**Background**

A crop-protection contractor treats small fields, terraces and orchards where tractors can't go or would crush the crop. It needs a battery-powered crop-spraying quadcopter. The contractor flies its own fleet, carries the machines by pickup, and pays for every repair after a hard landing or a clipped branch.

**Goals**

- Carry 10 litres of liquid and fly for 10 minutes on one battery.
- Treat a strip at least 4 m wide, at up to 4 L/min in all. The pilot must be able to change the drop size in flight, and nothing may drip once spraying stops.
- Lift at least 1.6 times the take-off weight, as a reserve for gusts.
- Stow within 1.25 m by 0.9 m in plan, by one person without tools.
- Let field staff change a propeller blade, a complete rotor drive or a leg with hand tools.

**Constraints**

- 400 machines a year.
- Production cost of at most 3,000 euro without the battery.
- Take-off mass of at most 30 kg.
- It must take the contractor's existing packs: 44.4 V, 16 Ah, 224 x 140 x 90 mm plus a 23 mm handle on top, 4.2 kg, with an AS150 socket in one long side. They must be changed between flights without disturbing the liquid system.
- The tank's outlet must take the G1/4 fittings that the workshops stock. The filling opening must be at least 80 mm clear, for pouring from cans.
- It must survive a landing at 3 g with a full tank.
- It works in spray mist, dust and rain, and is rinsed down every day. Whatever touches the liquid must withstand common crop chemicals.

## Design

**What 25 kg in the air asks for**

I budget 14.3 kg for the machine with its pack and an empty tank. With 10 kg of liquid that is 24.3 kg, so I size the hover for 25 kg, or 61 N per rotor. The pack holds 44.4 V x 16 Ah = 710 Wh. If I use 80 % of it, ten minutes allows 3.4 kW.

That decides the propellers. At 762 mm I expect 3.2 kW in hover, which gives 10.7 minutes. Hover power rises as the diameter falls: 610 mm propellers would need about 4.0 kW and last 8.5 minutes. So I take 762 mm and put the rotor axes 650 mm from the centre. Neighbouring axes are then 919 mm apart, and the tips clear each other by 157 mm.

Each rotor needs 2.1 N m at 3,160 rpm in hover, and gives 119 N at 4,400 rpm for 4 N m. A direct-drive outrunner rated at 2.2 N m, with a 4 N m peak, covers this without a gearbox. Two 6901 bearings carry the shaft. At full power the pack gives 185 A, or 46 A per motor, under the speed controller's 60 A limit.

**Getting it into a pickup**

With fixed arms, the machine is 1,008 mm long over the motors alone, so the arms must fold. I put the joint 331 mm out and swing the arm 130 degrees about an upright pin beside the tube. The rotor axes then lie at most 315 mm fore and aft. With the blades folded along the arms, the length stays within 2 x (315 + 71) = 772 mm.

Full thrust bends the joint with 119 N x 0.319 m = 38 N m. A latched hinge would carry all of that in its fingers. Instead, two half shells meet at the joint, and a threaded sleeve wedges them together on a 2 degree cone. I estimate that the hinge then carries about half, with some 70 MPa in the outer fitting's fingers, still to be tested. The sleeve needs 21 mm of travel on a 2 mm pitch, so each arm takes ten and a half turns by hand. I accept that for a lock without small loose parts.

The arm tubes are bought carbon, 36 x 33 and 35 x 32 mm. Aluminium of the same size would add about 0.4 kg over the four arms.

**Where the cost aim bites**

Carbon laminate would make lighter centre plates. I use laser-cut 6061 sheet, 3.04 mm below and 2.28 mm above, bolted to extruded arm seats 44 mm high. For the same reason the blades are moulded in glass-filled nylon, not laid up in carbon. A 73 g blade pulls about 2.6 kN at top speed. Its 32 mm eye has 171 mm² net, so the mean stress is 15 MPa; at the edge of the hole I estimate about 50 MPa, still to be tested. This and the fold's 70 MPa must first be set against the fatigue strength of moist nylon.

At 400 machines, small mouldings pay when one shape repeats. Ten tube joints under the machine use twenty identical tee halves, 8,000 a year from one mould. The motor mounts, 1,600 a year, are sawn from an extrusion and machined, which avoids a die-casting tool. The covers are moulded in ASA.

**Tank, pack and legs**

The tank is rotationally moulded HDPE with a 3 mm wall. Blow moulding would be quicker per tank, but its tool is hard to carry on 400. Moulded tanks shrink unevenly, so the pump plate and the tray's front have 5.6 mm holes for M4 screws, and the tray's tail has slots. The filler neck is 90 mm clear. The outlet cap carries the G1/4 thread.

The pack lies in a bay on top of the tank. It is lifted over a 15 mm lip and slides out at the tail, clear of all hoses. Two straps hold it.

Four 20 x 1 mm aluminium legs lean out 20.5 degrees to a 536 mm track. In a 3 g landing each takes about 195 N. The lever from the skid to the socket's mouth is 143 mm, so 28 N m on a 270 mm³ section gives 103 MPa, well under the yield of 6061-T6. The sockets pass this moment, 33 N m by then, on to the lower plate. The tank's four lugs also tie the legs together and relieve the plate, by an amount that only a drop test will show.

**Drops that the pilot can change**

A pressure nozzle ties drop size to flow. A spinning disc sets it by speed, so I use three 62 mm discs, each on its own motor, at up to 10,000 rpm. At 4 L/min each disc throws 0.022 kg/s. That takes 0.022 x 1,047 x 0.031² = 0.022 N m, against 0.03 N m rated.

Each head is fed through a 1.6 mm jet. A third of 4 L/min leaves it at 11 m/s, which needs about 1.3 bar. The anti-drip valve adds 0.3 bar, and the diaphragm pump is rated at 3.5 bar. The head of liquid above the discs is below 0.04 bar, so the valves stay shut when the pump stops.

The outer heads hang 681 mm from the centre, 129 mm outside the rotors' circles in plan. Straight booms would be 1,438 mm over the heads, so the tips fold up 140 degrees, to 1,105 mm. Heels under the pivot meet when the boom is straight, and the head's weight keeps them shut.

**Leads, hoses and putting it together**

8 AWG leads run from the pack to a distribution board in the lower cover. From there 12 AWG pairs run inside the arms. A three-turn coil in each outer tube gives the slack for folding and for drawing out the plug behind the rotor drive. Hoses run from sump to strainer, pump, flow meter and manifold, then along the booms and down to the centre head.

The centre frame is built first, then the legs. The tank, dressed with tray and pump, goes up between them, and the lugs close under it. Skids, booms, arms and canopy follow.

A blade comes off with one M6 bolt. A rotor drive comes off with three pinch screws, two locating screws and its plug. A leg needs its cross bolts and the tee screws undone, and three of the four must also be freed of the leads or the box that they carry.

**Check against the brief**

- Payload, 10 L: not shown. I estimate 10.9 L to the brim; the volume must be worked out from the model, less the scatter of the tank's shrinkage.
- Flight time, 10 minutes: missed if the tank stays full, as 568 Wh at 3.5 kW lasts about 9.7 minutes at the 26.5 kg found below. Spraying lightens the machine, so a working flight should reach it; to be tested. To reach it with a full tank too, the machine must lose at least 0.5 kg before release, as 3.2 kW x (26/25)^1.5 = 3.4 kW. That only just gives ten minutes, so the hover power must be measured before the figure is fixed. What that takes from the cost aim has to be worked out.
- Take-off mass, 30 kg: met. The budget gives 24.3 kg. Adding up the pieces, leads and hoses gives nearer 26.5 kg, the price of the aluminium plates and nylon blades among others. Hover then takes 2.23 N m, just over the motors' rating until some liquid is sprayed. That stays open until the 0.5 kg is saved: 2.1 x 26/25 = 2.18 N m.
- Lift reserve, 1.6: 476 N against 260 N is 1.83 at 26.5 kg on a fresh pack. With a drained pack and a full tank it is to be tested: 1.6 needs about 4,110 rpm, so over 41 V at 100 rpm/V, and the pack's voltage under that load has yet to be worked out.
- Strip width, 4 L/min, drop size and dripping: to be tested. The outer heads are 1.36 m apart, so the spray must carry 1.32 m past each; if it doesn't, the booms must grow.
- Stowed size: met, 1,105 x 772 mm, without tools.
- Field repairs: met for blade and rotor drive with hand tools; the leg is to be tried, as it is the slowest.
- Existing pack, changed without touching the liquid system: it fits as drawn, but not surely. Between the lip and the cover there are 115 mm for a pack that is 113 mm high with its handle. If the scatter of tank and cover can take up those 2 mm, the lip must be lower.
- G1/4 outlet: met. Filling opening: met, 90 mm.
- 3 g landing: the legs hold by calculation if all four share the load, and on two at about 206 MPa against a yield of 276 MPa; lower plate and tank lugs to be tested, after a sum for the plate's stress at the sockets.
- Mist, rain and rinsing: gaskets, boots and grommets are in place; to be tested. Chemicals: HDPE, PP, acetal and FKM touch the liquid, as do PBT and stainless steel fittings, the heads' threaded inserts and the bought hoses; to be tested with the contractor's products.
- Cost: not costed, so the 3,000 euro isn't shown; all parts and assembly must be priced for 400 a year. Sheet plates, nylon blades, repeated mouldings and the rotationally moulded tank serve it.

Two electrical weak spots remain. The arms have no fuses of their own and rely on the controllers' current limits and the pack's fuse. That fuse must pass 185 A, so a chafed 12 AWG lead could burn before it blows: before release each arm needs its own fuse on the distribution board. If one blows in flight the machine falls, so it must hold at the controller's 60 A limit and still protect the lead; its rating and its room on the board are still to be worked out and tested. Pulling the main plug is the only hard isolation; a switch within reach clear of the rotors is needed too, and isn't drawn yet. The model doesn't yet include the weight saving or the arm fuses: it still shows the 26.5 kg machine, with no fuse for each arm on the distribution board.

design.py (build123d, millimetres) builds the pieces and their assembly, and ends with product, the parts list, where each made piece names the folder of its shop programs. Its other words: bodies: what moves as one, the first standing still; joins: how the copies of a body hold; joints: a tree, each at 0 in the pose drawn; stops: copies that meet at the end of a range; cables: drawn only; order: each copy with the way it comes from, and how far; show: about six seconds of the product at work; slings: cloth or cord fast to two bodies; yearly: how many are made in a year; spec: the ratings, loads, sizes and flows of such a product; drives: what moves each axis; tools: tool points with their payload; balances: it walks, flies, swims or balances. Part 1 of 5:

FILE: design.py
"""Crop-spraying quadcopter: four folding arms, a 10 litre tank and three spinning-disc heads. The nose points to -y."""
import functools
import math

from build123d import *


DRAFT, SEAT_DRAFT, SHUT_OFF = 1.5, 0.6, 3  # on mouldings; on their long bores and fingers; where a mould's halves shut on each other
CORNER_R = 1  # inside corners of the thin mouldings
CLEAR = {2.5: 2.9, 3: 3.4, 4: 4.5, 5: 5.5, 6: 6.6}  # clearance holes by screw
PITCH = {2.5: 0.45, 3: 0.5, 4: 0.7, 5: 0.8, 6: 1, 8: 1.25}  # coarse threads
CORE = {2.5: 2.05, 3: 2.5, 4: 3.3, 5: 4.2, 6: 5, 8: 6.8}  # tap drills
PILOT = {2.2: 1.7, 2.9: 2.3, 3.9: 3.1}  # for thread-forming screws
LEAD, TUBE_PLAY = 0.4, 0.2  # lead-in chamfer; what a bore is larger than a stock tube that is bolted or glued in it
SPACER_D, SPACER_BORE, SPACER_HOLE = 6, 4.2, 6.1  # a bolt through a thin tube is tightened on a spacer
BUSH_FIT, LEAD_GRIP = 0.8, 0.9  # a rubber bush is so much larger than its hole, and its bores are this share of their leads
PIVOT_WASHER, PIVOT_SPRING, PIVOT_SPRING_SET = (10, 5.3, 1), (10, 5.2, 0.5, 0.75), 0.56  # on the bolts of the folds; DIN 2093 A 10, free, and its height at 325 N

# Layout
ARM_Z = 488  # arm axes and the covers' seam over the floor
MOTOR_R = 650  # rotor axes from the centre
FOLD_R = 331  # butt faces of the folds from the centre
ARMS = {"rear right": 45, "rear left": 135, "front left": 225, "front right": 315}
SPIN = {"rear right": 1, "rear left": -1, "front left": 1, "front right": -1}  # 1: anticlockwise from above
PROP_ANGLE = {"rear right": 12, "rear left": -22, "front left": 32, "front right": -56}

# Covers; their rows are height, half width across the flats, half width across the corners
COVER_WALL, COVER_ROUND, SPINE_ROUND, SPINE_BLEND = 2, 7, 14, 3
SEAM, SEAM_TAPE = 1, (4, 1.5)  # between the covers, and the foam that is squeezed into it
SHELL_ROWS = [(436, 99, 117), (453, 121, 141), (ARM_Z, 122, 142)]
CANOPY_ROWS = [(ARM_Z, 122, 142), (514, 120, 140), (528, 84, 100)]
SPINE_ROWS = [(492, 84, 117), (519, 76, 116), (538, 62, 80), (547, 44, 36)]  # the raised back: height, half width, half length
COLLAR_NECK, COLLAR_D, COLLAR_RS = 44, 52, (135, 142, 148)  # rubber round the arm roots: neck, flange, and where they begin and end
WINDOW, WINDOW_NECK, WINDOW_DEEP = (35, 20), (28, 14), 4  # the status window in the nose
PORT, PORT_Y, PORT_TOP, PORT_COVER = (38, 9), -111, 456, 2  # the camera port under it
PILLARS, PILLAR_D, PILLAR_THREAD = [(60, 102), (-60, 102), (60, -102), (-60, -102), (102, 0), (-102, 0)], 7, 8.5
WELL_D, WELL_FLOOR = 7, 2.5  # sunk seats of the covers' screws
AERIAL_Y, AERIAL_Z, AERIAL_THREAD, AERIAL_HOLE, AERIAL_OUT, AERIAL_L = -44, 475, 6.35, 6.5, 29, 135  # SMA bulkhead, 1/4-36
MAST_AT, MAST_FOOT_Z, MAST_D, MAST_L, MAST_BORE = (106, -47), 524, 8, 38, 4
MAST_SPIGOT, MAST_FLATS, MAST_WASHER, MAST_THREAD = 11, (4.5, 3.3), (16, 8.4, 1.6), (-4, -9)  # flats on spigot and top keep the compass to the nose
PUCK_D, PUCK_H, PUCK_SOCKET = 54, 23, 8
MAIN_GROMMET, MAIN_HOLE = (-80, 0), 20  # beside the battery, out of its way
GROMMETS, GROMMET_HOLE = {"spray": (32, 80), "pump": (-32, 80), "radar": (-32, -80)}, 7
LEG_OPENING = ((86, 140), 17, 460)  # in the shell: from and to along x, half width, top
BOOT_X, BOOT_Z, BOOT_SPAN, BOOT_GRIP = 124, 434, (8, 26), 0.94  # the rubber that closes it: outer face, underside, from and to down the leg, and its bore's share of the socket

# Centre frame
LOWER_T, UPPER_T, TRAY_T = 3.04, 2.28, 2  # the lower plate carries the legs too
SEAT_H, SEAT_W, SEAT_FLANGE, SEAT_RING, SEAT_RS = 44, 56, 5, 41, (58, 102)
SEAT_SCREW_RS, SEAT_SCREW_Y, SEAT_PIN_R = (66, 78, 90), 23, 78  # the flange screws along the arm and across it, and the level bolt through the tube
LOWER_Z, UPPER_Z = ARM_Z - SEAT_H / 2 - LOWER_T, ARM_Z + SEAT_H / 2  # undersides of the plates
LOWER_PLATE, UPPER_PLATE, PLATE_OPENING = (116, 132), (110, 123), (58, 56)  # half widths across flats and corners
LIGHTENING, LIGHTENING_R = (34, 20), 79  # windows of the plates between the seats
TRAY, TRAY_SCREWS = (52, 140), [(x, y) for x in (-16, 16) for y in (-64, 64)]
CONTROLLER, CONTROLLER_PAD_T = (46, 72, 18), 3
RECEIVER, RECEIVER_AT = (44, 26, 12), (0, -84)
BOARD_T = 1.6
POWER_BOARD, POWER_ROUND, POWER_Z, POWER_HOLES = 100, 40, 446, [(x, y) for x in (-34, 34) for y in (-34, 34)]  # it lifts out through the plates
ARM_PLUG, ARM_PLUG_R, PLUG_PITCH = (8, 16, 22), 34, 7.2  # XT60

# Arms
INNER_D, INNER_WALL, OUTER_D, OUTER_WALL = 36, 1.5, 35, 1.5
ROOT_D, ROOT_L, ROOT_FLOOR, ROOT_BOLTS, ROOT_CORE = 44.2, 60, 6, (-22, -46), 34.9  # the fitting on the inner tube, and its bore as moulded
ROOT_SPACER_L = 44
FOLD_BORE, SHELL_D, TONGUE_L, FOLD_GAP = 33.9, 44.4, 32, 0.3  # the two half shells
CONE_FROM, CONE_ANGLE, CONE_LEAD = 10, 2, (1.5, 20)  # the sleeve wedges them together on this cone; the lead-in of tongue and sleeve, length and angle
PIN_Y, KNUCKLE_R, FINGER_T = 31, 6.5, 4.2  # the fingers lie on each other, and a disc spring gives them their friction
FOLD_ANGLE, NOSE_L, NOSE_TIP_R = 130, 8.9, 3  # the nose on the fingers stops the folded arm
LOCK_D, LOCK_PITCH, LOCK_RELIEF, LOCK_THREAD = 42, 2, 39.4, (40, 63)  # M42 x 2
LEAF_SHOULDER, LEAF_L, LEAF_FLOOR, TAKE_UP = 35, 70, 4, 3  # tight on the cone, the sleeve is still so far from shoulder and fingers
SLOT_FLOOR, FINGER_ROOT_R = (24.7, 4.3), 1.2  # the round floors between its fingers, middle and diameter, and the radius at their backs
LEAF_CORE, LEAF_CORE_YS = (2, 6), (20.2, 18.8, 16.3)  # blind holes core out the roots of its fingers
TUBE_PIN, TUBE_PIN_X, TUBE_PIN_HOLE = (3, 6), 22, 3.1  # it clocks the outer tube in the leaf, under the sleeve
SLEEVE_D, SLEEVE_TAPER, SLEEVE_END_D, SLEEVE_RIBS, SLEEVE_CORE = 51, 57, 46, 24, 38.8

# Power unit; heights from the tube's axis, lengths outward from the rotor's axis
CLAMP_D, CLAMP_XS = 40, (-37, 44)
CLAMP_CORE, CLAMP_BORE, TUBE_END, LENS_SEAT = 33.2, 35.1, 20, 9.5  # as extruded; as bored, up to the shoulder that stops the tube
EAR_W, EAR_Z, EAR_XS, SLIT, PINCH_XS, PINCH_Z = 11, -29, (-33, 25), 1.6, (-26, -4, 18), -24.5
CLAMP_SLOT, CLAMP_SLOT_XS, CLAMP_HOLE_X, LENS_SCREW_X = (5, 15), (-21, 20), 8, 39
LOCATING_X, TIP_HOLE = -9, 2.6  # a screw from each side sets the rotor upright: its tip stands in a hole of the tube, as those of the lens do
CASE_XS, CASE_W, CASE_ROUND, CASE_WALL, CASE_ROOF = (-72, 44), 54, 5, 2, 3
FLANGE_ZS, CASE_TOP, CASE_THREAD = (18.5, 21), 43, 7
CASE_SKIN_X, CASE_SKIN = 20, 1.2  # the roof is thin from there outward
GASKET_T, GASKET_SET, GASKET_LAND = 1, 0.8, 1  # free; squeezed in the rebate of the rim; that rebate's width
CASE_SCREWS = [(x, y) for x in (-64, -21, 21) for y in (-23.4, 23.4)]
COVER_END, COVER_T, COVER_THREAD = -46, 3.04, 6  # the cover over the motor's terminals
HATCH_XS, HATCH_W, HATCH_LAND = (-67, -50), 28, 2  # the opening under it, and the rebate of its gasket
TERMINAL, TERMINAL_X, TERMINAL_YS, LUG_T, LUG_BARREL = (7, 5), -61, (-8.5, 0, 8.5), 0.8, (4, 4.7, 9.5)  # a ring lug's barrel: diameter, from and to
LEAD_HOLE_X, LEAD_HOLE_D, PHASE_HOLE_X, PHASE_HOLE_D = 28, 15, -25, 11
PHASE_BUSH_L, PHASE_BUSH_R, PHASE_WAY_D = 5, 2.7, 13  # the bush stands clear in the motor's base
SPEED_BOARD, SPEED_BOARD_X, SPEED_HOLES = (108, 39), -14, [(x, y) for x in (-50.5, 50.5) for y in (-16, 16)]
LENS_D, LENS_L, LENS_SPIGOT, LENS_TAB, LAMP_D, LAMP_Z = 40, 16, 9, (14, 33), 30, 3

# Motor; heights from its underside
MOTOR_D, BASE_FOOT_D, BASE_FLOOR, BASE_RIM, BASE_RECESS = 89, 74, 6, 9, (34, 84)
BASE_WEB, BASE_WEB_DS = 1.5, (47, 70)  # the floor is thin between the screws and the vents
MOTOR_SCREWS = [(x, y) for x in (-14, 14) for y in (-14, 14)]
VENTS, VENT_W, VENT_RS = 24, 5.2, (35.5, 39)
HUB_D, HUB_TOP, BEARING, BEARING_ZS, BEARING_SHOULDER = 30, 28, (12, 24, 6), (4, 22), 21  # two 6901 in H7 seats with retaining compound
STATOR_D, STATOR_ZS, TEETH, WINDING_RS, WINDING_HEAD = 80, (10, 28), 36, (27, 38), 3
RING_D, RING_WALL, RING_ZS, MAGNETS, MAGNET_T = 87, 1.3, (10, 28), 42, 1.8
BELL_SKIRT, BELL_ROOF, BELL_BOSS, BELL_BOSS_D, BELL_HOLLOW_D = 25, (32, 34), 37, 33, 82
BELL_BORE, BELL_SEAT, BELL_NOSE = 11.97, 87.04, (15, 1)  # pressed on the shaft; glued on the ring; what bears on the inner ring
BELL_WINDOWS, BELL_WINDOW_R, BELL_WINDOW_D = 8, 29, 17.5
SHAFT_END, SHAFT_BORE, SHAFT_HEAD, CIRCLIP = 1, 7.5, (16, 2), (11.5, 1, 1.1)  # DIN 471 12 x 1

# Propeller
BLADE_PIVOT, BLADE_EYE_D, BLADE_ROOT_T, BUSH_D, BLADE_SWING = 30, 32, 10, 12, 110  # the eye bears twice the 2.6 kN that a blade pulls at top speed
EYE_GROOVE = (10.5, 13, 2.7)  # it cores the eye out from both faces: from and to in radius, depth
BLADE_WASHER, BLADE_SPRING = (24, 12.2, 1), (18, 12.2, 0.2, 0.8)  # the wave washer is 1.4 high when free; it lies under the blade, so that lift doesn't flatten it
PROP_HUB_T, PROP_HUB_W, HUB_END_D, POST_XS, POST_W, HUB_CAP_T, HUB_PILOT = 6, 32, 26, (5, 12), 26, 3.04, (16.05, 2.5)
HUB_SCREWS = [(x, y) for x in (-8.5, 8.5) for y in (-8.5, 8.5)]
BLADE_EDGE = 1  # land of the leading and the trailing edge
AEROFOIL = [(0, 0), (0.15, 0.36), (0.35, 0.72), (0.55, 0.95), (0.72, 1), (0.88, 0.78), (0.96, 0.42), (1, 0)]  # share of the chord from behind, share of the thickness
# distance from the rotor's axis, leading edge, trailing edge, thickness, twist, rise
BLADE_ROWS = [(38, 13, -13, 5.8, 0, 0), (44, 13, -13, 5.8, 0, 0), (50, 13, -13, 5.8, 0, 0), (62, 15, -16, 5.7, 10, 0), (79, 19, -22, 5.2, 19, 0), (100, 25, -35, 4.4, 22, 0),
              (125, 26, -41, 4.4, 20, 1), (160, 25, -38, 4.2, 16, 2), (220, 22, -31, 3.8, 12, 5), (290, 17, -24, 3.2, 9, 9), (345, 12, -19, 2.6, 8, 12),
              (370, 6, -16, 2.2, 7, 14), (381, -1, -13, 1.8, 7, 15)]

# Landing gear; lengths along a leg run down from the lower plate
TUBE_D, TUBE_WALL = 20, 1  # legs, skids, side bars, booms and stems
SKID_X, SKID_Z, SKID_L, FOAM_D, FOAM_BORE = 268, 16, 504, 32, 19.4
LEG_Y, LEG_LEAN = 60, 20.5
SOCKET_HEAD_D, SOCKET_D, SOCKET_L, SOCKET_FLOOR, SOCKET_BOLT, SOCKET_SCREW_R, SOCKET_THREAD = 32, 25, 68, 15, 52, 10, 8.2
SOCKET_CONE, SOCKET_WAY = (10, 16), 10
LUG_RING_Z, LUG_RING, LUG_D, LUG_TAB = 262, (-16, 13), 25, (16, 5, 9)  # the tab: width, thickness, length past its screw
TEE_D, TEE_W, TEE_L, TEE_GAP, TEE_SCREW, TEE_EAR = 26, 40, 38, 1, 15.5, (9.5, 9.5)  # two like halves round two tubes
PEG, PEG_HOLE, PEG_AT = (5, 2), 5.2, 24  # each half keys both tubes: at the crossing, and so far along the branch

# Tank; corners are given for the right half
TANK_WALL, TANK_ROUND, CHIN_ROUND, NOSE_BLEND = 3, 8, 18, 9
TANK_TOP, DECK_Z, KEEL_Z, PUMP_Z = 338, 306, 162, 190
TANK_CORNERS = [(133, -98, TANK_TOP), (133, 100, TANK_TOP), (76, -137, TANK_TOP), (92, 142, TANK_TOP), (165, -98, 252), (165, 102, 252), (105, 163, 252), (68, -184, 316),
                (164, -90, 229), (164, 101, 229), (104, 162, 229), (52, -134, KEEL_Z), (52, 16, KEEL_Z), (80, 140, 186)]
NOSE_Y, NOSE_R, NOSE_TOP, CHIN_Z, CHIN_ANGLE = -215, 66, 326, 291, 42
NECK_D, NECK_TOP, NECK_PITCH, NECK_THREAD = 98, 371, 3, 22
NECK_WALL, NECK_FLANGE, NECK_PILOT = 4, (3, 2), 2  # both necks are spin-welded into the tank
SPOUT_Y, SPOUT_D, SPOUT_Z, SPOUT_PITCH, SPOUT_THREAD = -91, 30, 142, 2, 15
BAY_W, BAY_Y, CHEEK_Y = 172, -94, 98  # the battery's bay, and the end of the cheeks beside it
STRAP_WELL, WELL_DRAFT = (160, (-48, 108), 272), 5  # under the tray: width, ends, floor
CREASE_Z, DRAIN_AT, DRAIN_D = 250.7, (-60, 62), 16  # the well drains down through the tank and the pump plate; the way is narrowest where the mould parts
PANEL_DEEP, TAIL_PANEL_W, SIDE_PANEL, CORNER_PANEL = 3, 140, (76, 290), (34, 268)  # the sunk panels in the walls; the last two: width, and height of the lower edge
TAIL_NOTCH, SHOULDER_NOTCH = (56, 128, 214), (80, -134, 316)  # width, front and top; inner wall, rear wall and floor
PUMP_BAY_Y = 16
LUG_X, LUG_Z, NOTCH_X, NOTCH_W = 144, 248, 130, 28  # where the tank rests on the legs' lugs
INSERT_D, INSERT_L = 5, 8  # M4 inserts in the tank
TRAY_HOLES = [(x, y) for x in (-32, 32) for y in (-70, 130)]
PUMP_HOLES = [(x, y) for x in (-32, 32) for y in (42, 102)]
TANK_HOLE, TANK_SLOT, TANK_WASHER = 5.6, 8, (9, 4.3, 0.8)  # wide holes under washers, and slots at the tray's tail, take up the scatter of the tank's shrinkage
FOOT_HOLE = 5.1  # the same for the short feet of the radar and the centre stem
CAP_D, CAP_H, CAP_TOP, CAP_GRIPS, CAP_BOSS, CAP_CORE = 104, 22, 2.5, 12, (9, 5), 94.2
SWIVEL, SWIVEL_WASHER = (6, 1.8), (9, 3.2, 0.8)  # the cap turns in its tether on this spigot
VENT_Y, VENT_STEM, VENT_HOLE_R, VENT_HOLE_D, VENT_D = 22, 2.5, 3.6, 2, 12  # an umbrella valve lets air in and no liquid out
SEAL_T, SEAL_SET, CAP_RELIEF = 2.5, 2, 4.15  # the caps' flat seals, free and squeezed, lie in the reliefs of their threads
BAND_D, BAND_CORE, BAND_ZS, BAND_LUG, TETHER, TETHER_HOLE = 104, 96.6, (331, 344), (20, 58), (12, 1.5), 2.5
TETHER_KNEES, TETHER_BOW, TETHER_BENDS = (11, 42), 27, (12, 23, 23, 12)  # its bow leaves the band so high, lands so far back, and stands so far out; 142 between the holes, of which unscrewing takes 108
BAND_BORE, BAND_GROOVE, BAND_PLAY = 97.2, 97, 0.2  # the band snaps over the thread into a groove
OUTLET_D, OUTLET_FLOOR, OUTLET_DEEP, OUTLET_RELIEF_D, G14 = 38, 8, 13, 30.6, (13.16, 1.337)  # G1/4 for the elbow
TRAY_SHEET_T, STRIP_T, PLATE_SHEET_T, SHEET_R, SHELF_T, SHELF_R = 1.21, 1.52, 1.9, 2, 3.04, 4
BATTERY, BATTERY_Y, BATTERY_PAD, PAD_X, STRAP_YS, STRAP = (140, 224, 90), 26, (24, 170, 6), 54, (-28, 84), (20, 1.5)
BATTERY_TRAY, TRAY_YS, TRAY_SLOTS, TRAY_SLOT = (146, 14), (-86, 136.5), 7, (76, 13)  # outside width, height of its sides
TRAY_LIP, BATTERY_LIFT = (40, 15), 8.5  # behind the battery, which is lifted over it
MAIN_PLUG, MAIN_PLUG_AT = (22, 24, 14), (118, 372)  # AS150 size, in the battery's left side: along it, and its height
STRIP_W, STRIP_L, STRIP_Y, STRIP_LEAN = 16, 68, 148, 14  # the slotted strips down the tank's tail
STRIP_SLOTS, STRIP_SLOT = (20, 38, 56), (13, 6)  # down the strip from its corner
RADAR, RADAR_AT, RADAR_HOLES, SHELF_Z, RADAR_FOOT_X, RADAR_FOOT = (66, 46, 18), (-100, -240), [(-22, 0), (22, 0)], 205, -30, (24, 46)
RADAR_FOOT_HOLES = (18, 37)  # down the slope from the bend
PUMP, PUMP_YS, PUMP_PORT = (76, 52), (26, 149), (126, -40)  # width and height; its ends; where the ports lie
PUMP_AXIS, PUMP_ROTOR_D, PUMP_ROTOR_L, PUMP_FOOT_T = -27, 42, 30, 3
PUMP_PLATE = [(-152, -34), (-124, -34), (-110, 26), (102, 26), (102, -6), (130, -6), (130, 116), (-60, 116), (-152, 50)]
PUMP_PLATE_WINDOWS = [(-76, 60, 44, 40), (0, 71, 36, 60)]  # middle, width, length
STRAINER_AT, FLOW_METER_AT, MANIFOLD_AT, UNIT_PITCH, UNIT_AXIS = (-138, -10), (116, 92), (116, 16), 24, -16
CENTRE_HEAD, CENTRE_PITCH, CENTRE_FOOT, CENTRE_DRIVER_AT = (20, -14), 36, (46, 3, 26), (70, 71)

# Booms; lengths from the side bar
BOOM_Z, BOOM_RISE, BOOM_FOLD, BOOM_L, BOOM_FOLD_ANGLE = 205, 4.5, 326, 485, 140
KNUCKLE_D, KNUCKLE_FACE, KNUCKLE_FLOOR, KNUCKLE_L, CHEEK, KNUCKLE_SCREWS, KNUCKLE_SCREW_Z = 25, 18, 21, 46, (6, 0.52, 6), (28, 40), -16.5
KNUCKLE_PIVOT, HEEL_ZS = 6, (-10, -4)  # over the tubes' axis: the tip folds past its balance, until the knuckles' upper edges meet
HANGER_L, HANGER_ZS, CAGE, CAGE_Z, STEM_TOP, HANGER_LEAD_Z = 34, (-60, 14), (48, 30), -31, -32, -23
HANGER_SCREWS = [(0, 19), (-15.5, -24.5), (15.5, -37.5)]
DRIVER = (48, 30, 9)
VALVE_D, VALVE_L, VALVE_Z, TIE, TIE_HEAD = 12, 36, -98, (3.6, 1.2), 5.6
VALVE_ANGLES, FEED_ANGLES = (-15, -115), (-15, -40, -150)  # round the right, the left and the centre stem, from x
BOOM_TIES, LEG_TIE_ZS = (150, 255, 426), (300, 385)

# Spray head; heights from the underside of its body
HEAD_Z, HEAD_D, HEAD_H, HEAD_RIM, HEAD_BORE, HEAD_FLOOR, HEAD_THREAD = 57, 34, 33, (37, 4), 27, 3, (28, 1, 7)
HEAD_FINS, HEAD_FIN_PITCH, HEAD_GROOVE = 7, 3.4, (30, 2)
HEAD_CAP_H, STEM_SEAT, HEAD_LEAD_D = 22, 9, 12  # over the body's rim
HEAD_BUSH_L, HEAD_LEAD_YS, FOOT_BUSH = 5, (-2.5, 0, 2.5), (7, 4, 6)  # the last: hole, bore, length
SHROUD_D, SHROUD_T, SHROUD_DROP, FEED_R, FEED_TOP = 76, 2, 12, 24, 3
FEED_INSERT, FEED_JET = (6, 5), 1.6  # the jets share the flow evenly among the heads
FEED_WAY, JET_Z, JET_ANGLE, SPOUT_END = (3, -6.5), -5, 30, -9  # each jet slants in to its disc's hub
DISC_D, DISC_Z, DISC_RIBS, DISC_SHAFT, DISC_MOTOR_D, DISC_MOTOR_PITCH = 62, -20, 24, 5, 23, 16
DISC_WELL, DISC_FACE, DISC_RIM_T, DISC_RIB, DISC_TEETH = (22, 1.8), 5, 1.2, (14, 1.2, 1.5), 72  # the well fills all round and spills over the face, whose teeth part the film
DISC_HUB, DISC_FLOOR, CENTRE_SEAT, CENTRE_LEAD_Z = 10, 3, 13, 8

# The flat box on the right rear leg
BOX, BOX_AT, BOX_WALL, LID_H, LID_LIP = (108, 66, 22), (13, 22, -80), 2, 7, 3  # BOX_AT: out from the leg, aft of it, along it
BOX_CLIPS, CLIP_REACH, CLIP_W, LID_SCREWS, BOX_LEAD = (-80, -110), 21, 12, [(0, -28.5), (0, 28.5)], (44, 11)
LID_POST, LINER_T, COMB = 5.6, 3, (52, 15, 4)  # foam under the lid, and round the leads
SPRAY_BOARD, SPRAY_Z, SPRAY_HOLES = (76, 50), 10, [(x, y) for x in (-23, 23) for y in (-20, 20)]

# Cables and hoses
MAIN_D, POWER_D, PHASE_D, WIRE_D = 6.5, 4.2, 3, 1.2  # 8, 12, 14 and 22 AWG silicone wire
LEAD_D, PUCK_LEAD_D, SIGNAL_D, COAX_D, BRAID_D = 4.2, 3, 2, 1.2, 10  # sheathed leads, and the sleeve over an arm's three at its fold
SUCTION_D, PRESSURE_D, HOSE_D = 12, 8, 6
MAIN_LEAD_YS, MAIN_TIE_X, MAIN_TIE_PITCH = (3.5, -3.5), -63.5, 18  # in their grommet, and where they are tied to the lower plate
MAIN_PADS, ARM_SIGNAL = [(-4, 9), (-4, -9)], (30, 17)  # on the distribution board, plus first; the second along and across each arm
POWER_PORTS = {"controller": (-41, -14), "status": (0, -42), "radar": (-17, -42), "pump": (-14, 39), "spray": (14, 39)}
ARM_LEADS = [(POWER_D, 5, -6), (POWER_D, -5, -6), (SIGNAL_D, 6, 5)]  # plus, minus and throttle: diameter, and where they lie in the inner tube
CASE_LEADS = [(POWER_D, 0, 4.2), (POWER_D, 0, -4.2), (SIGNAL_D, -5, 0), (SIGNAL_D, 5, 0)]  # the same and the lamp's, from the middle of the mount's hole
HARNESS_CLAMP_T = 4  # rubber between the fold root's spacers
POD_PLUG, POD_PLUG_X, POD_PINS, PLUG_RING_T = (22, 15, 40), -90, [(5.5, -2), (-5.5, -2), (0, 4.5)], 10  # XT90 (2+2), in foam in the outer tube
SLACK_XS, SLACK_R, SLACK_TURNS = (80, 200), 12, 3  # the coil in the outer tube gives the 70 that folding takes, and the 115 that draw the pod's plug out
SPRAY_PORT_YS = (19.5, 10.5, 1.5, -7.5, -18.4)

UP = (Align.CENTER, Align.CENTER, Align.MIN)
X, Y, Z = Vector(1, 0, 0), Vector(0, 1, 0), Vector(0, 0, 1)


def sin(degrees):
    return math.sin(math.radians(degrees))


def cos(degrees):
    return math.cos(math.radians(degrees))


def tan(degrees):
    return math.tan(math.radians(degrees))


def polar(r, degrees, across=0):
    """The point r along a line at that angle, and so far to the left of it."""
    return (r * cos(degrees) - across * sin(degrees), r * sin(degrees) + across * cos(degrees))


def leg_x(z):
    """Where a leg's axis is at that height."""
    return SKID_X - (z - SKID_Z) * tan(LEG_LEAN)


def leg_length(z):
    """How far down a leg that height lies."""
    return (LOWER_Z - z) / cos(LEG_LEAN)


def outline(points, radius=0, plane=Plane.XY):
    """A polygon with rounded corners, as a sketch on a plane."""
    area = sum(a[0] * b[1] - b[0] * a[1] for a, b in zip(points, [*points[1:], points[0]]))
    with BuildSketch(plane) as sketch:
        Polygon(*(points if area > 0 else points[::-1]), align=None)
        if radius:
            fillet(sketch.vertices(), radius)
    return sketch.sketch


def octagon(flats, corners):
    """The centre body's outline: a square with its corners cut square to the arms."""
    return [polar(flats, turn, side * (corners * math.sqrt(2) - flats)) for turn in (0, 90, 180, 270) for side in (-1, 1)]


def oblong(z, half_x, half_y, radius, x=0, y=0):
    """A rounded rectangle at height z."""
    return outline([(x + i * half_x, y + j * half_y) for i, j in ((1, -1), (1, 1), (-1, 1), (-1, -1))], radius, Plane.XY.offset(z))


def turned(profile, mode=Mode.ADD):
    """Revolves a profile of (radius, z) about z; a third number rounds that corner."""
    with BuildSketch(Plane.XZ) as section:
        add(outline([point[:2] for point in profile]))
        for r, z, radius in (point for point in profile if len(point) == 3):
            fillet(section.vertices().sort_by_distance((r, z))[0], radius)
    revolve(section.sketch.face(), Axis.Z, mode=mode)


def rod(at, along, d, length, mode=Mode.ADD, draft=0):
    """A cylinder from a point, or from each of a list of points, along a direction; with draft it narrows that way."""
    with Locations(*(Plane(point, z_dir=along) for point in (at if isinstance(at, list) else [at]))):
        if draft:
            Cone(d / 2, d / 2 - length * tan(draft), length, align=UP, mode=mode)
        else:
            Cylinder(d / 2, length, align=UP, mode=mode)


def drill(at, along, d, depth, draft=0):
    rod(at, along, d, depth, Mode.SUBTRACT, draft)


def tap(at, along, size, depth):
    """A blind tapped hole, drilled three pitches deeper than its thread."""
    drill(at, along, size, depth)
    drill(at, along, CORE[size], depth + 3 * PITCH[size])


def block(xs, ys, zs, mode=Mode.ADD):
    with Locations((sum(xs) / 2, sum(ys) / 2, sum(zs) / 2)):
        Box(abs(xs[1] - xs[0]), abs(ys[1] - ys[0]), abs(zs[1] - zs[0]), mode=mode)


def wedge(xs, ys, z0, z1, radius, mode=Mode.ADD, draft=DRAFT):
    """A rounded block that stands on z0 and narrows toward z1."""
    extrude(oblong(z0, (xs[1] - xs[0]) / 2, (ys[1] - ys[0]) / 2, radius, sum(xs) / 2, sum(ys) / 2), z1 - z0, taper=draft, mode=mode)


@functools.cache
def kernel(corners, radius):
    """The faceted body round these corners, made smaller all round by the radius that its edges will get."""
    with BuildPart() as hull:
        ConvexPolyhedron(corners, align=None)
    with BuildPart() as small:
        Box(2000, 2000, 2000)
        for face in hull.faces():
            split(bisect_by=Plane(face).offset(-radius), keep=Keep.BOTTOM)
    return small.part


def rounded(core, radius):
    """The core grown all round, so that its edges and corners come out round."""
    with BuildPart() as body:
        add(core)
        offset(amount=radius, kind=Kind.ARC)
    return body.part


def belt(*circles, plane=Plane.XY):
    """The outline that a band takes round these circles, each (centre, radius), named in turn round it."""
    with BuildSketch(plane) as sketch:
        for (a, r), (b, s) in zip(circles, circles[1:] + circles[:1]) if len(circles) > 2 else [circles]:
            way = math.degrees(math.atan2(b[1] - a[1], b[0] - a[0]))
            spread = math.degrees(math.acos((r - s) / math.dist(a, b)))
            Polygon(*((c[0] + q * cos(way + side * spread), c[1] + q * sin(way + side * spread)) for c, q, side in ((a, r, 1), (a, r, -1), (b, s, -1), (b, s, 1))), align=None)
        for centre, radius in circles:
            with Locations(centre):
                Circle(radius)
    return sketch.sketch


def holes(points, d):
    """Round faces at these points, to be taken out of a sketch."""
    return [Pos(x, y) * Face(Wire.make_circle(d / 2)) for x, y in points]


def bent(points, thick, radii, plane):
    """The section of a strip that is bent at these corners; its metal lies to the left of the line. The inner radius is one for all, or one for each."""
    radii = radii if isinstance(radii, tuple) else [radii] * len(points)
    ways = [(Vector(b) - Vector(a)).normalized() for a, b in zip(points, points[1:])]
    pairs = list(zip([ways[0], *ways], [*ways, ways[-1]]))
    far = [Vector(p) + Z.cross(a + b) * (thick / (1 + a.dot(b))) for p, (a, b) in zip(points, pairs)]
    with BuildSketch(plane) as section:
        add(outline([*points, *((p.X, p.Y) for p in far[::-1])]))
        for near, other, (a, b), radius in zip(points[1:-1], far[1:], pairs[1:], radii):
            for corner, inner in ((Vector(near), a.cross(b).Z < 0), (other, a.cross(b).Z > 0)):
                fillet(section.vertices().sort_by_distance(corner)[0], radius if inner else radius + thick)
    return section.sketch


# Lengths that follow from the sizes
INNER_L = FOLD_R - ROOT_FLOOR - SEAT_RS[0]
OUTER_L = MOTOR_R + TUBE_END - FOLD_R - LEAF_FLOOR
SLEEVE_FROM, SLEEVE_STEP = CONE_FROM + TAKE_UP, LEAF_SHOULDER + TAKE_UP
SIDE_BAR_L = 2 * LEG_Y - TUBE_D
BLADE_SEAT = BLADE_SPRING[3] + BLADE_WASHER[2] + BLADE_ROOT_T / 2
BLADE_GAP = BLADE_SEAT + BLADE_ROOT_T / 2 + BLADE_WASHER[2]
LEG_L = round(leg_length(SKID_Z) - SOCKET_FLOOR - TUBE_D / 2 - 0.2)
LEG_BOLTS = (SOCKET_BOLT, leg_length(LUG_RING_Z))
FOAM_L = SKID_L / 2 - LEG_Y - TEE_W / 2
BATTERY_Z = DECK_Z + TRAY_SHEET_T + BATTERY_PAD[2]
BOX_LEAD_Z = SPRAY_Z + BOARD_T + 2.2
TIP_X, TIP_Z = leg_x(BOOM_Z) + BOOM_L * cos(BOOM_RISE), BOOM_Z + BOOM_L * sin(BOOM_RISE)
STEM_L = round(TIP_Z + STEM_TOP - HEAD_Z - HEAD_H - STEM_SEAT)
CENTRE_STEM_L = KEEL_Z - CENTRE_SEAT - HEAD_Z - HEAD_H - STEM_SEAT
INNER_BOOM_L, OUTER_BOOM_L = BOOM_FOLD - KNUCKLE_FLOOR - TUBE_D / 2, BOOM_L - BOOM_FOLD - KNUCKLE_FLOOR


# ---- Standard parts

SCREW_HEADS = {"ISO4762": {2.5: (4.5, 2.5, 2), 3: (5.5, 3, 2.5), 4: (7, 4, 3), 5: (8.5, 5, 4)},  # diameter, height, key
               "ISO7380": {2.5: (4.7, 1.4, 1.5), 3: (5.7, 1.65, 2), 4: (7.6, 2.2, 2.5), 5: (9.5, 2.75, 3), 6: (10.5, 3.3, 4)},
               "TAPPING": {2.2: (4.2, 1.8, 0), 2.9: (5.5, 2.4, 0), 3.9: (7.4, 3.2, 0)}}
NUTS = {"ISO10511 M3": (3, 5.5, 2.4, 4), "ISO10511 M4": (4, 7, 3.2, 5), "ISO7040 M5": (5, 8, 4.7, 6.2), "ISO4035 M8": (8, 13, 4, 4), "SMA": (AERIAL_THREAD, 8, 2, 2)}  # thread, flats, hexagon, height


@functools.cache
def screw(name):
    standard, size = name.split()
    d, length = (float(v) for v in size.lstrip("M").split("x"))
    head, high, key = SCREW_HEADS[standard][d]
    tip = [(0.1 * d, -length), (d / 2, 0.8 * d - length)] if standard == "TAPPING" else [(0.38 * d, -length), (d / 2, 0.12 * d - length)]
    crown = {"ISO4762": [(1, 0.9), (0.9, 1)], "ISO7380": [(1, 0.15), (0.9, 0.42), (0.7, 0.76), (0.44, 1)], "TAPPING": [(1, 0.58), (0.86, 0.84), (0.66, 1)]}[standard]
    with BuildPart() as part:
        turned([(0, -length), *tip, (d / 2, 0), (head / 2, 0), *((r * head / 2, z * high) for r, z in crown), (0, high)])
        with BuildSketch(Plane.XY.offset(high)):
            if key:
                RegularPolygon(key / 2, 6, major_radius=False)
            else:
                Rectangle(d, d / 5)
                Rectangle(d / 5, d)
        extrude(amount=-0.55 * high, mode=Mode.SUBTRACT)
    return part.part


@functools.cache
def nut(name):
    d, flats, hexagon, high = NUTS[name]
    with BuildPart() as part:
        with BuildSketch():
            RegularPolygon(flats / 2, 6, major_radius=False)
        extrude(amount=hexagon)
        Cylinder(0.47 * flats, high, align=UP)
        Cylinder(d / 2, high, align=UP, mode=Mode.SUBTRACT)
    return part.part


def tube(outside, bore, length):
    """A plain tube, washer or ring that stands on z = 0."""
    with BuildPart() as part:
        Cylinder(outside / 2, length, align=UP)
        Cylinder(bore / 2, length, align=UP, mode=Mode.SUBTRACT)
    return part.part


def insert(outside, length):
    with BuildPart() as part:
        turned([(outside / 2 - 0.5, 0), (outside / 2, 0), (outside / 2, -length), (outside / 2 - 0.5, -length)])
    return part.part


def lead_bush(hole, length, points, lead):
    """A soft plug that seals a hole round these leads."""
    with BuildPart() as bush:
        Cylinder((hole + BUSH_FIT) / 2, length, align=UP)
        drill([(x, y, 0) for x, y in points], Z, LEAD_GRIP * lead, length)
    return bush.part


def make_root_spacer():
    return tube(SPACER_D, SPACER_BORE, ROOT_SPACER_L)


def make_seat_spacer():
    return tube(SPACER_D, SPACER_BORE, SEAT_RING)


def make_leg_spacer():
    return tube(SPACER_D, SPACER_BORE, SOCKET_D)


def cross_drilled(outside, wall, length, drilled):
    """A tube along z; drilled gives each cross hole: how far along, its direction and its diameter."""
    with BuildPart() as part:
        add(tube(outside, outside - 2 * wall, length))
        for z, along, d in drilled:
            drill(Z * z - along * outside, along, d, 2 * outside)
    return part.part


def grommet(hole, points, lead):
    """It snaps into the shell's floor, and grips these leads."""
    r, lip, thick = hole / 2, hole / 2 + 2.5, 2
    with BuildPart() as part:
        turned([(0, thick), (lip - 0.5, thick), (lip, thick / 2), (lip, 0), (r, 0), (r, -COVER_WALL), (lip, -COVER_WALL), (lip, -COVER_WALL - thick / 2), (lip - 0.5, -COVER_WALL - thick), (0, -COVER_WALL - thick)])
        drill([(x, y, thick) for x, y in points], -Z, LEAD_GRIP * lead, COVER_WALL + 2 * thick)
    return part.part


def make_pivot_spring():
    """Drawn free; its nut squeezes it."""
    outside, bore, thick, high = PIVOT_SPRING
    with BuildPart() as disc:
        turned([(outside / 2, 0), (outside / 2, thick), (bore / 2, high), (bore / 2, high - thick)])
    return disc.part


def make_blade_spring():
    """Three waves, at its working height."""
    outside, bore, thick, high = BLADE_SPRING
    wave = (high - thick) / 2
    rims = [Edge.make_spline([(*polar(d / 2, angle), wave + wave * cos(3 * angle)) for angle in range(0, 360, 10)], periodic=True) for d in (bore, outside)]
    with BuildPart() as washer:
        extrude(Face.make_surface_from_curves(*rims), thick, Z)
    return washer.part


def make_ring_lug():
    """Its lead leaves along x."""
    d, start, end = LUG_BARREL
    with BuildPart() as lug:
        with BuildSketch():
            Circle(3.3)
            Rectangle(start + 0.6, 3.4, align=(Align.MIN, Align.CENTER))
            Circle(1.6, mode=Mode.SUBTRACT)
        extrude(amount=LUG_T)
        rod((start, 0, d / 2), X, d, end - start)
        drill((start, 0, d / 2), X, d - 2 * LUG_T, end - start)
    return lug.part


def make_tube_pin():
    (d, long), tip = TUBE_PIN, 0.3
    with BuildPart() as pin:
        Cylinder(d / 2, long, align=UP)
        chamfer(pin.edges().filter_by(GeomType.CIRCLE), tip)
    return pin.part


def make_circlip():
    inner = CIRCLIP[0] / 2
    with BuildPart() as ring:
        with BuildSketch():
            with Locations((0, 0.35)):
                Circle(inner + 1.45)
            with Locations((-3.35, -3.5), (3.35, -3.5)):
                Rectangle(3.4, 9, align=(Align.CENTER, Align.MAX))
            Circle(inner + 3.3, mode=Mode.INTERSECT)
            Circle(inner, mode=Mode.SUBTRACT)
            Rectangle(3.3, 12, align=(Align.CENTER, Align.MAX), mode=Mode.SUBTRACT)
            with Locations((-3.35, -6.5), (3.35, -6.5)):
                Circle(0.85, mode=Mode.SUBTRACT)
        extrude(amount=CIRCLIP[1])
    return ring.part


def beside(d, angle):
    """The middle of something d across that lies against a 20 tube."""
    return polar((TUBE_D + d) / 2, angle)


def tie_round(*bundle):
    """A cable tie, drawn tight round these, each (centre, diameter); its head lies to -x of the first."""
    (wide, thick), ((x, y), first) = TIE, bundle[0]
    with BuildPart() as tie:
        for grow, mode in ((thick, Mode.ADD), (0, Mode.SUBTRACT)):
            rim = belt(*((centre, d / 2 + grow) for centre, d in bundle)).face().outer_wire()
            extrude(Face(rim), wide / 2, both=True, mode=mode)
        block((x - first / 2 - 4.5, x - first / 2 - 0.4), (y - 2.5, y + 2.5), (-TIE_HEAD / 2, TIE_HEAD / 2))
    return tie.part


def cable_tie(*held):
    """Round a 20 tube on the z axis and what lies against it, each (diameter, angle)."""
    return tie_round(((0, 0), TUBE_D), *((beside(d, angle), d) for d, angle in held))


def unit(size, radius=3, threads=()):
    """The case of a bought unit that stands on z = 0, with its M3 holes."""
    with BuildPart() as case:
        Box(*size, align=UP)
        fillet(case.edges().filter_by(Axis.Z), radius)
        chamfer(case.faces().sort_by(Axis.Z)[-1].edges(), 1)
        for x, y in threads:
            drill((x, y, 0), Z, 3, 7)
    return case.part


# ---- Covers

def cover_hull(rows, wall):
    """A cover's faceted body; it runs on past the seam, where it is cut off."""
    rim, near = (rows[0], rows[1]) if rows[0][0] == ARM_Z else (rows[-1], rows[-2])
    rows = [row for row in rows if row != rim] + [tuple(2 * a - b for a, b in zip(rim, near))]
    return rounded(kernel(tuple((x, y, z) for z, flats, corners in rows for x, y in octagon(flats, corners)), COVER_ROUND), COVER_ROUND - wall)


@functools.cache
def shell_body(wall=0):
    with BuildPart() as body:
        add(cover_hull(SHELL_ROWS, wall))
        half = PORT[0] / 2 + wall
        wedge((-half, half), (-150, PORT_Y + wall), PORT_TOP + wall, 430, 2 + wall, Mode.SUBTRACT, -DRAFT)  # camera port
        split(bisect_by=Plane.XY.offset(ARM_Z + wall), keep=Keep.BOTTOM)
    return body.part


@functools.cache
def canopy_body(wall=0):
    spine = tuple((i * x, j * y, z) for z, x, y in [(460, *SPINE_ROWS[0][1:]), *SPINE_ROWS] for i in (-1, 1) for j in (-1, 1))
    with BuildPart() as body:
        add(cover_hull(CANOPY_ROWS, wall))
        add(rounded(kernel(spine, SPINE_ROUND), SPINE_ROUND - wall))
        fillet(body.edges(Select.NEW).filter_by_position(Axis.Z, ARM_Z, SPINE_ROWS[-1][0]), SPINE_BLEND + wall)
        rod((*MAST_AT, MAST_FOOT_Z - wall), -Z, 19.6 - 1.6 * wall, 9, draft=-10)  # the mast's pad
        split(bisect_by=Plane.XY.offset(ARM_Z + SEAM - wall), keep=Keep.TOP)
    return body.part


def seam_notches():
    """What the seam leaves open in both covers: the arms' collars and the status window."""
    for angle in ARMS.values():
        rod((*polar(COLLAR_RS[0] - 5, angle), ARM_Z), (*polar(1, angle), 0), COLLAR_NECK, 20)
    with BuildSketch(Plane.XZ.offset(117.5)) as window:
        with Locations((0, ARM_Z)):
            SlotOverall(*WINDOW_NECK)
    extrude(window.sketch, 12)


def leg_openings():
    (near, far), half, top = LEG_OPENING
    for xs in ((near, far), (-far, -near)):
        for y in (-LEG_Y, LEG_Y):
            wedge(xs, (y - half, y + half), top, 430, half - 3, draft=-SHUT_OFF)


def shell_moulding():
    floor, pillars = SHELL_ROWS[0][0], [(x, y, LOWER_Z) for x, y in PILLARS]
    with BuildPart() as bosses:
        rod(pillars, -Z, WELL_D + 3.2, LOWER_Z - floor + 1, draft=-DRAFT)
        rod([(x, y, POWER_Z) for x, y in POWER_HOLES], -Z, 6, POWER_Z - floor, draft=-DRAFT)  # for the distribution board
    with BuildPart() as room:
        add(shell_body(COVER_WALL))
        add(bosses.part, mode=Mode.SUBTRACT)
    with BuildPart() as openings:
        seam_notches()
        leg_openings()
        rod([(x, y, z - WELL_FLOOR) for x, y, z in pillars], -Z, WELL_D, 30, draft=-DRAFT)
        rod(pillars, -Z, CLEAR[3], 5)
        rod([(x, y, POWER_Z) for x, y in POWER_HOLES], -Z, PILOT[2.9], POWER_Z - floor - 1.4)
        rod([(x, y, floor) for x, y in GROMMETS.values()], Z, GROMMET_HOLE, 4)
        rod((*MAIN_GROMMET, floor), Z, MAIN_HOLE, 4)
    with BuildPart() as shell:
        add(shell_body())
        add(room.part, mode=Mode.SUBTRACT)
        add(openings.part, mode=Mode.SUBTRACT)
    return shell.part


def aerial_seats():
    """On the shell's right and left side: the middle of the hole, and the way out."""
    (low, narrow, _), (high, wide, _) = SHELL_ROWS[1:]
    lean = (wide - narrow) / (high - low)
    return [(Vector(side * (narrow + (AERIAL_Z - low) * lean), AERIAL_Y, AERIAL_Z), Vector(side, 0, -lean).normalized()) for side in (1, -1)]


def make_shell():
    with BuildPart() as shell:
        add(shell_moulding())
        for seat, out in aerial_seats():
            drill(seat + out, -out, AERIAL_HOLE, 5)  # for the SMA bulkhead
    return shell.part


def flatted(z, d, flat):
    """A circle with a flat toward the nose, so far from its middle."""
    with BuildSketch(Plane.XY.offset(z)) as section:
        Circle(d / 2)
        with Locations((0, -flat)):
            Rectangle(d, d, align=(Align.CENTER, Align.MAX), mode=Mode.SUBTRACT)
    return section.sketch


def make_canopy():
    pillars = [(x, y, UPPER_Z + UPPER_T) for x, y in PILLARS]
    with BuildPart() as room:
        add(canopy_body(COVER_WALL))
        drill(pillars, Z, WELL_D + 3.2, 25, draft=-DRAFT)  # screw wells
    with BuildPart() as openings:
        seam_notches()
        rod([(x, y, z + WELL_FLOOR) for x, y, z in pillars], Z, WELL_D, 30, draft=-DRAFT)
        rod(pillars, Z, CLEAR[3], 5)
        extrude(Pos(*MAST_AT) * flatted(MAST_FOOT_Z + 1, MAST_SPIGOT + 0.1, MAST_FLATS[0] + 0.05), 4, -Z)
    with BuildPart() as canopy:
        add(canopy_body())
        add(room.part, mode=Mode.SUBTRACT)
        add(openings.part, mode=Mode.SUBTRACT)
    return canopy.part


def seam_tape(near):
    """The length of foam on the shell's rim that lies nearest this point; the collars and the window part it."""
    _, flats, corners = SHELL_ROWS[-1]
    with BuildSketch() as rim:
        add(outline(octagon(flats, corners), COVER_ROUND))
        add(outline(octagon(flats - SEAM_TAPE[0], corners - SEAM_TAPE[0]), COVER_ROUND - SEAM_TAPE[0]), mode=Mode.SUBTRACT)
        with PolarLocations(corners, len(ARMS), 45):
            Rectangle(30, COLLAR_NECK, mode=Mode.SUBTRACT)
        with Locations((0, -flats)):
            Rectangle(WINDOW_NECK[0], 20, mode=Mode.SUBTRACT)
    with BuildPart() as tape:
        extrude(rim.faces().sort_by_distance(near)[0], SEAM_TAPE[1], Z)
    return tape.part


def make_arm_collar():
    """Stretched over the tube, and squeezed by the covers."""
    (neck, flange, end), bore, seal = (r - COLLAR_RS[1] for r in COLLAR_RS), INNER_D / 2 - 0.4, COLLAR_NECK / 2 + 0.6
    with BuildPart() as collar:
        turned([(bore, neck), (seal, neck), (seal, flange), (COLLAR_D / 2, flange), (COLLAR_D / 2 - 0.2, end), (bore, end)])
        fillet(collar.faces().sort_by(Axis.Z)[-1].outer_wire().edges(), 3)
    return collar.part

def make_status_window():
    with BuildPart() as window:
        with BuildSketch():
            SlotOverall(*WINDOW)
        extrude(amount=2, taper=20)
        with BuildSketch(Plane.XY.offset(2)):
            SlotOverall(WINDOW_NECK[0] - 2, WINDOW_NECK[1] - 2)
        extrude(amount=1.5, taper=35)
        with BuildSketch():
            SlotOverall(WINDOW_NECK[0] - 0.1, WINDOW_NECK[1] - 0.1)
        extrude(amount=-WINDOW_DEEP, taper=SEAT_DRAFT)
        with BuildSketch(Plane.XY.offset(1)):
            SlotOverall(WINDOW_NECK[0] - 4, WINDOW_NECK[1] - 4)
        extrude(amount=-WINDOW_DEEP - 1, taper=-SEAT_DRAFT, mode=Mode.SUBTRACT)
    return window.part


def make_status_lamp():
    with BuildPart() as lamp:
        with BuildSketch():
            SlotOverall(WINDOW_NECK[0] - 4.1, WINDOW_NECK[1] - 4.1)
        extrude(amount=-6)
    return lamp.part


def make_port_cover():
    with BuildPart() as cover:
        extrude(oblong(0, PORT[0] / 2 - 2, PORT[1] / 2, 2), PORT_COVER)
    return cover.part


def mast_profile():
    """From the threaded stub up to the puck. The washer seats on the spigot, so the nut's force doesn't pass through the canopy."""
    r, bore, spigot, (start, tip) = MAST_D / 2, MAST_BORE / 2, MAST_SPIGOT / 2, MAST_THREAD
    return [(bore, tip), (r - 0.8, tip), (r, tip + 0.8), (r, start), (3.1, start), (3.1, -COVER_WALL), (spigot, -COVER_WALL), (spigot, 0), (8, 0), (8, 2), (r, 10), (r, MAST_L - LEAD), (r - LEAD, MAST_L),
            (bore, MAST_L)]


def make_mast():
    with BuildPart() as mast:
        turned(mast_profile())
        for flat, zs in zip(MAST_FLATS, ((-COVER_WALL, 0), (MAST_L - PUCK_SOCKET, MAST_L))):
            block((-MAST_D, MAST_D), (-MAST_D, -flat), zs, Mode.SUBTRACT)
    return mast.part


def make_puck():
    r = PUCK_D / 2
    with BuildPart() as puck:
        turned([(0, -PUCK_SOCKET), (8, -PUCK_SOCKET), (r - 5, -1), (r, 5), (r, 8), (r - 4, 12), (r - 12, PUCK_H - PUCK_SOCKET - 1), (0, PUCK_H - PUCK_SOCKET)])
        extrude(flatted(0, MAST_D + 0.1, MAST_FLATS[1] + 0.05), PUCK_SOCKET, -Z, mode=Mode.SUBTRACT)
    return puck.part


def make_aerial():
    """Its stud points to -x; the whip hangs from the knuckle."""
    with BuildPart() as aerial:
        rod((0, 0, 0), -X, AERIAL_THREAD, 7)
        rod((0, 0, 0), X, 10, 12)
        rod((12, 0, 0), X, 8.6, AERIAL_OUT - 12)
        rod((AERIAL_OUT, -5.2, 0), Y, 11, 10.4)
        rod((AERIAL_OUT, 0, 0), (sin(7), 0, -cos(7)), 10, AERIAL_L, draft=0.6)
    return aerial.part


# ---- Centre frame

def seat_screws():
    return [polar(r, angle, side * SEAT_SCREW_Y) for angle in ARMS.values() for r in SEAT_SCREW_RS for side in (-1, 1)]


def socket_screws():
    """About a leg's top; +x is outward."""
    return [polar(SOCKET_SCREW_R, angle) for angle in (180, 60, -60)]


def plate_holes(lower):
    """The holes of a centre plate by diameter."""
    legs = [(side * (leg_x(LOWER_Z) + x), y + dy) for side in (1, -1) for y in (LEG_Y, -LEG_Y) for x, dy in socket_screws()]
    if lower:
        return {CLEAR[3]: PILLARS, CLEAR[4]: seat_screws() + legs + [(MAIN_TIE_X, side * MAIN_TIE_PITCH / 2) for side in (1, -1)]}
    return {CLEAR[3]: PILLARS + TRAY_SCREWS, CLEAR[4]: seat_screws()}


def centre_plate(size, lower, windows):
    with BuildPart() as plate:
        with BuildSketch():
            add(outline(octagon(*size), 8))
            if not lower:
                add(oblong(0, 12, 6, 5, *MAST_AT), mode=Mode.SUBTRACT)  # for the mast's lead
            add(outline(octagon(*PLATE_OPENING), 8), mode=Mode.SUBTRACT)
            with Locations(*(Location(polar(LIGHTENING_R, angle), angle + 90) for angle in windows)):
                RectangleRounded(*LIGHTENING, 6, mode=Mode.SUBTRACT)
            for d, points in plate_holes(lower).items():
                add(holes(points, d), mode=Mode.SUBTRACT)
        extrude(amount=LOWER_T if lower else UPPER_T)
    return plate.part


def make_lower_plate():
    return centre_plate(LOWER_PLATE, True, (0, 90, 180))


def make_main_tie():
    """Through the lower plate, whose underside is y = 0, and round the main leads."""
    crease = 0.4
    half = (MAIN_TIE_PITCH - math.sqrt(CLEAR[4] ** 2 - TIE[0] ** 2) + crease) / 2
    corners = [((side * half, y), crease) for side, y in ((1, 0), (1, LOWER_T - crease / 2), (-1, LOWER_T - crease / 2), (-1, 0))]
    return tie_round(*(((x, -MAIN_D / 2 - crease), MAIN_D) for x in MAIN_LEAD_YS[::-1]), *corners)


def make_upper_plate():
    return centre_plate(UPPER_PLATE, False, (0, 180))


def make_controller_tray():
    with BuildPart() as tray:
        with BuildSketch():
            RectangleRounded(*TRAY, 6)
            add(holes(TRAY_SCREWS, CLEAR[3]), mode=Mode.SUBTRACT)
        extrude(amount=TRAY_T)
    return tray.part


def pad(wide, long, thick):
    with BuildPart() as part:
        extrude(oblong(0, wide / 2, long / 2, 4), thick)
    return part.part


def make_damping_pad():
    return pad(CONTROLLER[0] - 2, CONTROLLER[1] - 2, CONTROLLER_PAD_T)


def make_pillar():
    with BuildPart() as pillar:
        Cylinder(PILLAR_D / 2, SEAT_H, align=UP)
        chamfer(pillar.edges().filter_by(GeomType.CIRCLE), LEAD)
        tap((0, 0, 0), Z, 3, PILLAR_THREAD)
        tap((0, 0, SEAT_H), -Z, 3, PILLAR_THREAD)
    return pillar.part


def seat_section():
    """The extruded section: a ring between two flanges."""
    with BuildSketch() as section:
        Circle(SEAT_RING / 2)
        with Locations(*((0, side * (SEAT_H - SEAT_FLANGE) / 2) for side in (-1, 1))):
            RectangleRounded(SEAT_W, SEAT_FLANGE, 1)
        fillet([v for v in section.vertices() if abs(math.hypot(v.X, v.Y) - SEAT_RING / 2) < 0.01 and abs(v.Y) > 1], 2)
    return section.sketch


def seat_taps():
    """In a seat's own axes: along it, and across it."""
    return [(r - SEAT_RS[0], side * SEAT_SCREW_Y) for r in SEAT_SCREW_RS for side in (-1, 1)]


def make_arm_seat():
    length, pin_x = (r - SEAT_RS[0] for r in (SEAT_RS[1], SEAT_PIN_R))
    with BuildPart() as seat:
        extrude(Plane.YZ * seat_section(), length)
        drill((0, 0, 0), X, INNER_D + TUBE_PLAY, length)
        drill((length, 0, 0), -X, INNER_D + TUBE_PLAY + 2 * LEAD, LEAD, draft=45)
        drill([(x, y, z) for x, y in seat_taps() for z in (SEAT_H / 2, SEAT_FLANGE - SEAT_H / 2)], -Z, 4, SEAT_FLANGE)
        drill((pin_x, -SEAT_W / 2, 0), Y, SPACER_HOLE, SEAT_W)
    return seat.part


def board(sketch, *drilled):
    """drilled: the places and the diameter of each set of holes for screws and thick leads."""
    with BuildPart() as part:
        with BuildSketch():
            add(sketch)
            for points, d in drilled:
                add(holes(points, d), mode=Mode.SUBTRACT)
        extrude(amount=BOARD_T)
    return part.part


def make_power_board():
    pins = [tuple((arm * Pos(ARM_PLUG_R, side * PLUG_PITCH / 2)).position)[:2] for arm in ARM for side in (1, -1)]
    return board(oblong(0, POWER_BOARD / 2, POWER_BOARD / 2, POWER_ROUND), (POWER_HOLES, 3.2), (pins, 4.5), (MAIN_PADS, 4.4))


def make_arm_plug():
    thick, wide, high = ARM_PLUG
    with BuildPart() as plug:
        extrude(outline([(-thick / 2, -wide / 2), (thick / 2, -wide / 2), (thick / 2, wide / 2 - 2.5), (1.5, wide / 2), (-1.5, wide / 2), (-thick / 2, wide / 2 - 2.5)]), high)
    return plug.part


# ---- Arms; the fittings of a fold lie along x, with their butt faces on x = 0

def make_inner_tube():
    """Its holes are level, where lift doesn't strain it."""
    return cross_drilled(INNER_D, INNER_WALL, INNER_L, [(r - SEAT_RS[0], Y, SPACER_HOLE) for r in (SEAT_PIN_R, *(FOLD_R + x for x in ROOT_BOLTS))])


def make_outer_tube():
    return cross_drilled(OUTER_D, OUTER_WALL, OUTER_L, [(TUBE_PIN_X - LEAF_FLOOR, Y, TUBE_PIN_HOLE), (OUTER_L - TUBE_END + LOCATING_X, Y, TIP_HOLE)])


def make_pod_plug():
    with BuildPart() as plug:
        extrude(oblong(0, POD_PLUG[0] / 2, POD_PLUG[1] / 2, 4), POD_PLUG[2])
    return plug.part


def make_plug_ring():
    """It keeps the pod's plug from knocking in the tube."""
    with BuildPart() as ring:
        with BuildSketch():
            Circle(OUTER_D / 2 - OUTER_WALL + BUSH_FIT)
            RectangleRounded(POD_PLUG[0] - BUSH_FIT, POD_PLUG[1] - BUSH_FIT, 4, mode=Mode.SUBTRACT)
        extrude(amount=PLUG_RING_T)
    return ring.part


def make_harness_clamp():
    """The leads are laid into it on the bench, and the tube squeezes it on them; it also keeps spray out when the arm is folded."""
    with BuildPart() as clamp:
        with BuildSketch():
            Circle((INNER_D + BUSH_FIT) / 2 - INNER_WALL)
            for d, y, z in ARM_LEADS:
                add(holes([(y, z)], max(LEAD_GRIP * d, HARNESS_CLAMP_T / 2)), mode=Mode.SUBTRACT)  # a knife cut leads to each bore
        extrude(amount=HARNESS_CLAMP_T)
    return clamp.part


def fingers(plan, count):
    """Hinge fingers of that plan, every other pitch; they are thickest on the butt face."""
    thin = 20 * tan(SEAT_DRAFT)
    with BuildPart() as part:
        for k in range(count):
            z = (2 * k - count + 1) * FINGER_T
            section = [(x, z + side * (FINGER_T / 2 - (thin if x else 0))) for side in (-1, 1) for x in (-20 * side, 0, 20 * side)]
            extrude(outline(section, plane=Plane.XZ), 50, both=True)
        extrude(plan, 30, both=True, mode=Mode.INTERSECT)
    return part.part


def half_shell_room(side, mode=Mode.SUBTRACT):
    """What a half shell leaves open on this side of the split, where the two bear on each other."""
    far, end = side * 50, TONGUE_L + FOLD_GAP
    lean = end / 2 * tan(SHUT_OFF)
    extrude(outline([(0, lean), (end, -lean), (end, far), (0, far)]), 50, both=True, mode=mode)


def shell_r(x):
    """The radius of the half shells, and of the sleeve's bore, so far from the butt face."""
    return SHELL_D / 2 - min(x, CONE_FROM) * tan(SEAT_DRAFT) - max(x - CONE_FROM, 0) * tan(CONE_ANGLE)


def shell_blank(*rest):
    """Round the x axis: up to the cone, and on through these (x, radius)."""
    revolve(outline([(0, 0), *((x, shell_r(x)) for x in (0, CONE_FROM)), *rest, (rest[-1][0], 0)]).face(), Axis.X)


def fold_root_moulding():
    with BuildSketch() as plan:
        add(belt(((0, PIN_Y), KNUCKLE_R), ((-10, 20), 4)))
        split(bisect_by=Plane.YZ, keep=Keep.BOTTOM)
        with Locations((0, PIN_Y)):
            Circle(KNUCKLE_R)
        add(outline([(0, 8), (0, PIN_Y), (-14, 20), (-14, 8)]))
    tip = TONGUE_L - CONE_LEAD[0]
    with BuildPart() as root:
        shell_blank((tip, shell_r(tip)), (TONGUE_L, shell_r(tip) - CONE_LEAD[0] * tan(CONE_LEAD[1])))
        drill((0, 0, 0), X, OUTER_D + 0.3, TONGUE_L, draft=-SEAT_DRAFT)
        half_shell_room(1)
        rod((0, 0, 0), -X, ROOT_D, ROOT_L, draft=SEAT_DRAFT)
        add(fingers(plan.sketch, 5))
        drill((0, 0, 0), -X, ROOT_CORE, ROOT_L, draft=-SEAT_DRAFT)
    return root.part


def make_fold_root():
    with BuildPart() as root:
        add(fold_root_moulding())
        drill((-ROOT_FLOOR, 0, 0), -X, INNER_D + TUBE_PLAY, ROOT_L)
        drill((-ROOT_L, 0, 0), X, INNER_D + TUBE_PLAY + 2 * LEAD, LEAD, draft=45)
        drill([(x, -30, 0) for x in ROOT_BOLTS], Y, SPACER_HOLE, 60)
        drill((0, PIN_Y, -30), Z, 5.1, 60)
    return root.part


def leaf_cores():
    return [(0, y, side * k * FINGER_T) for k, y in enumerate(LEAF_CORE_YS, 1) for side in (1, -1)]
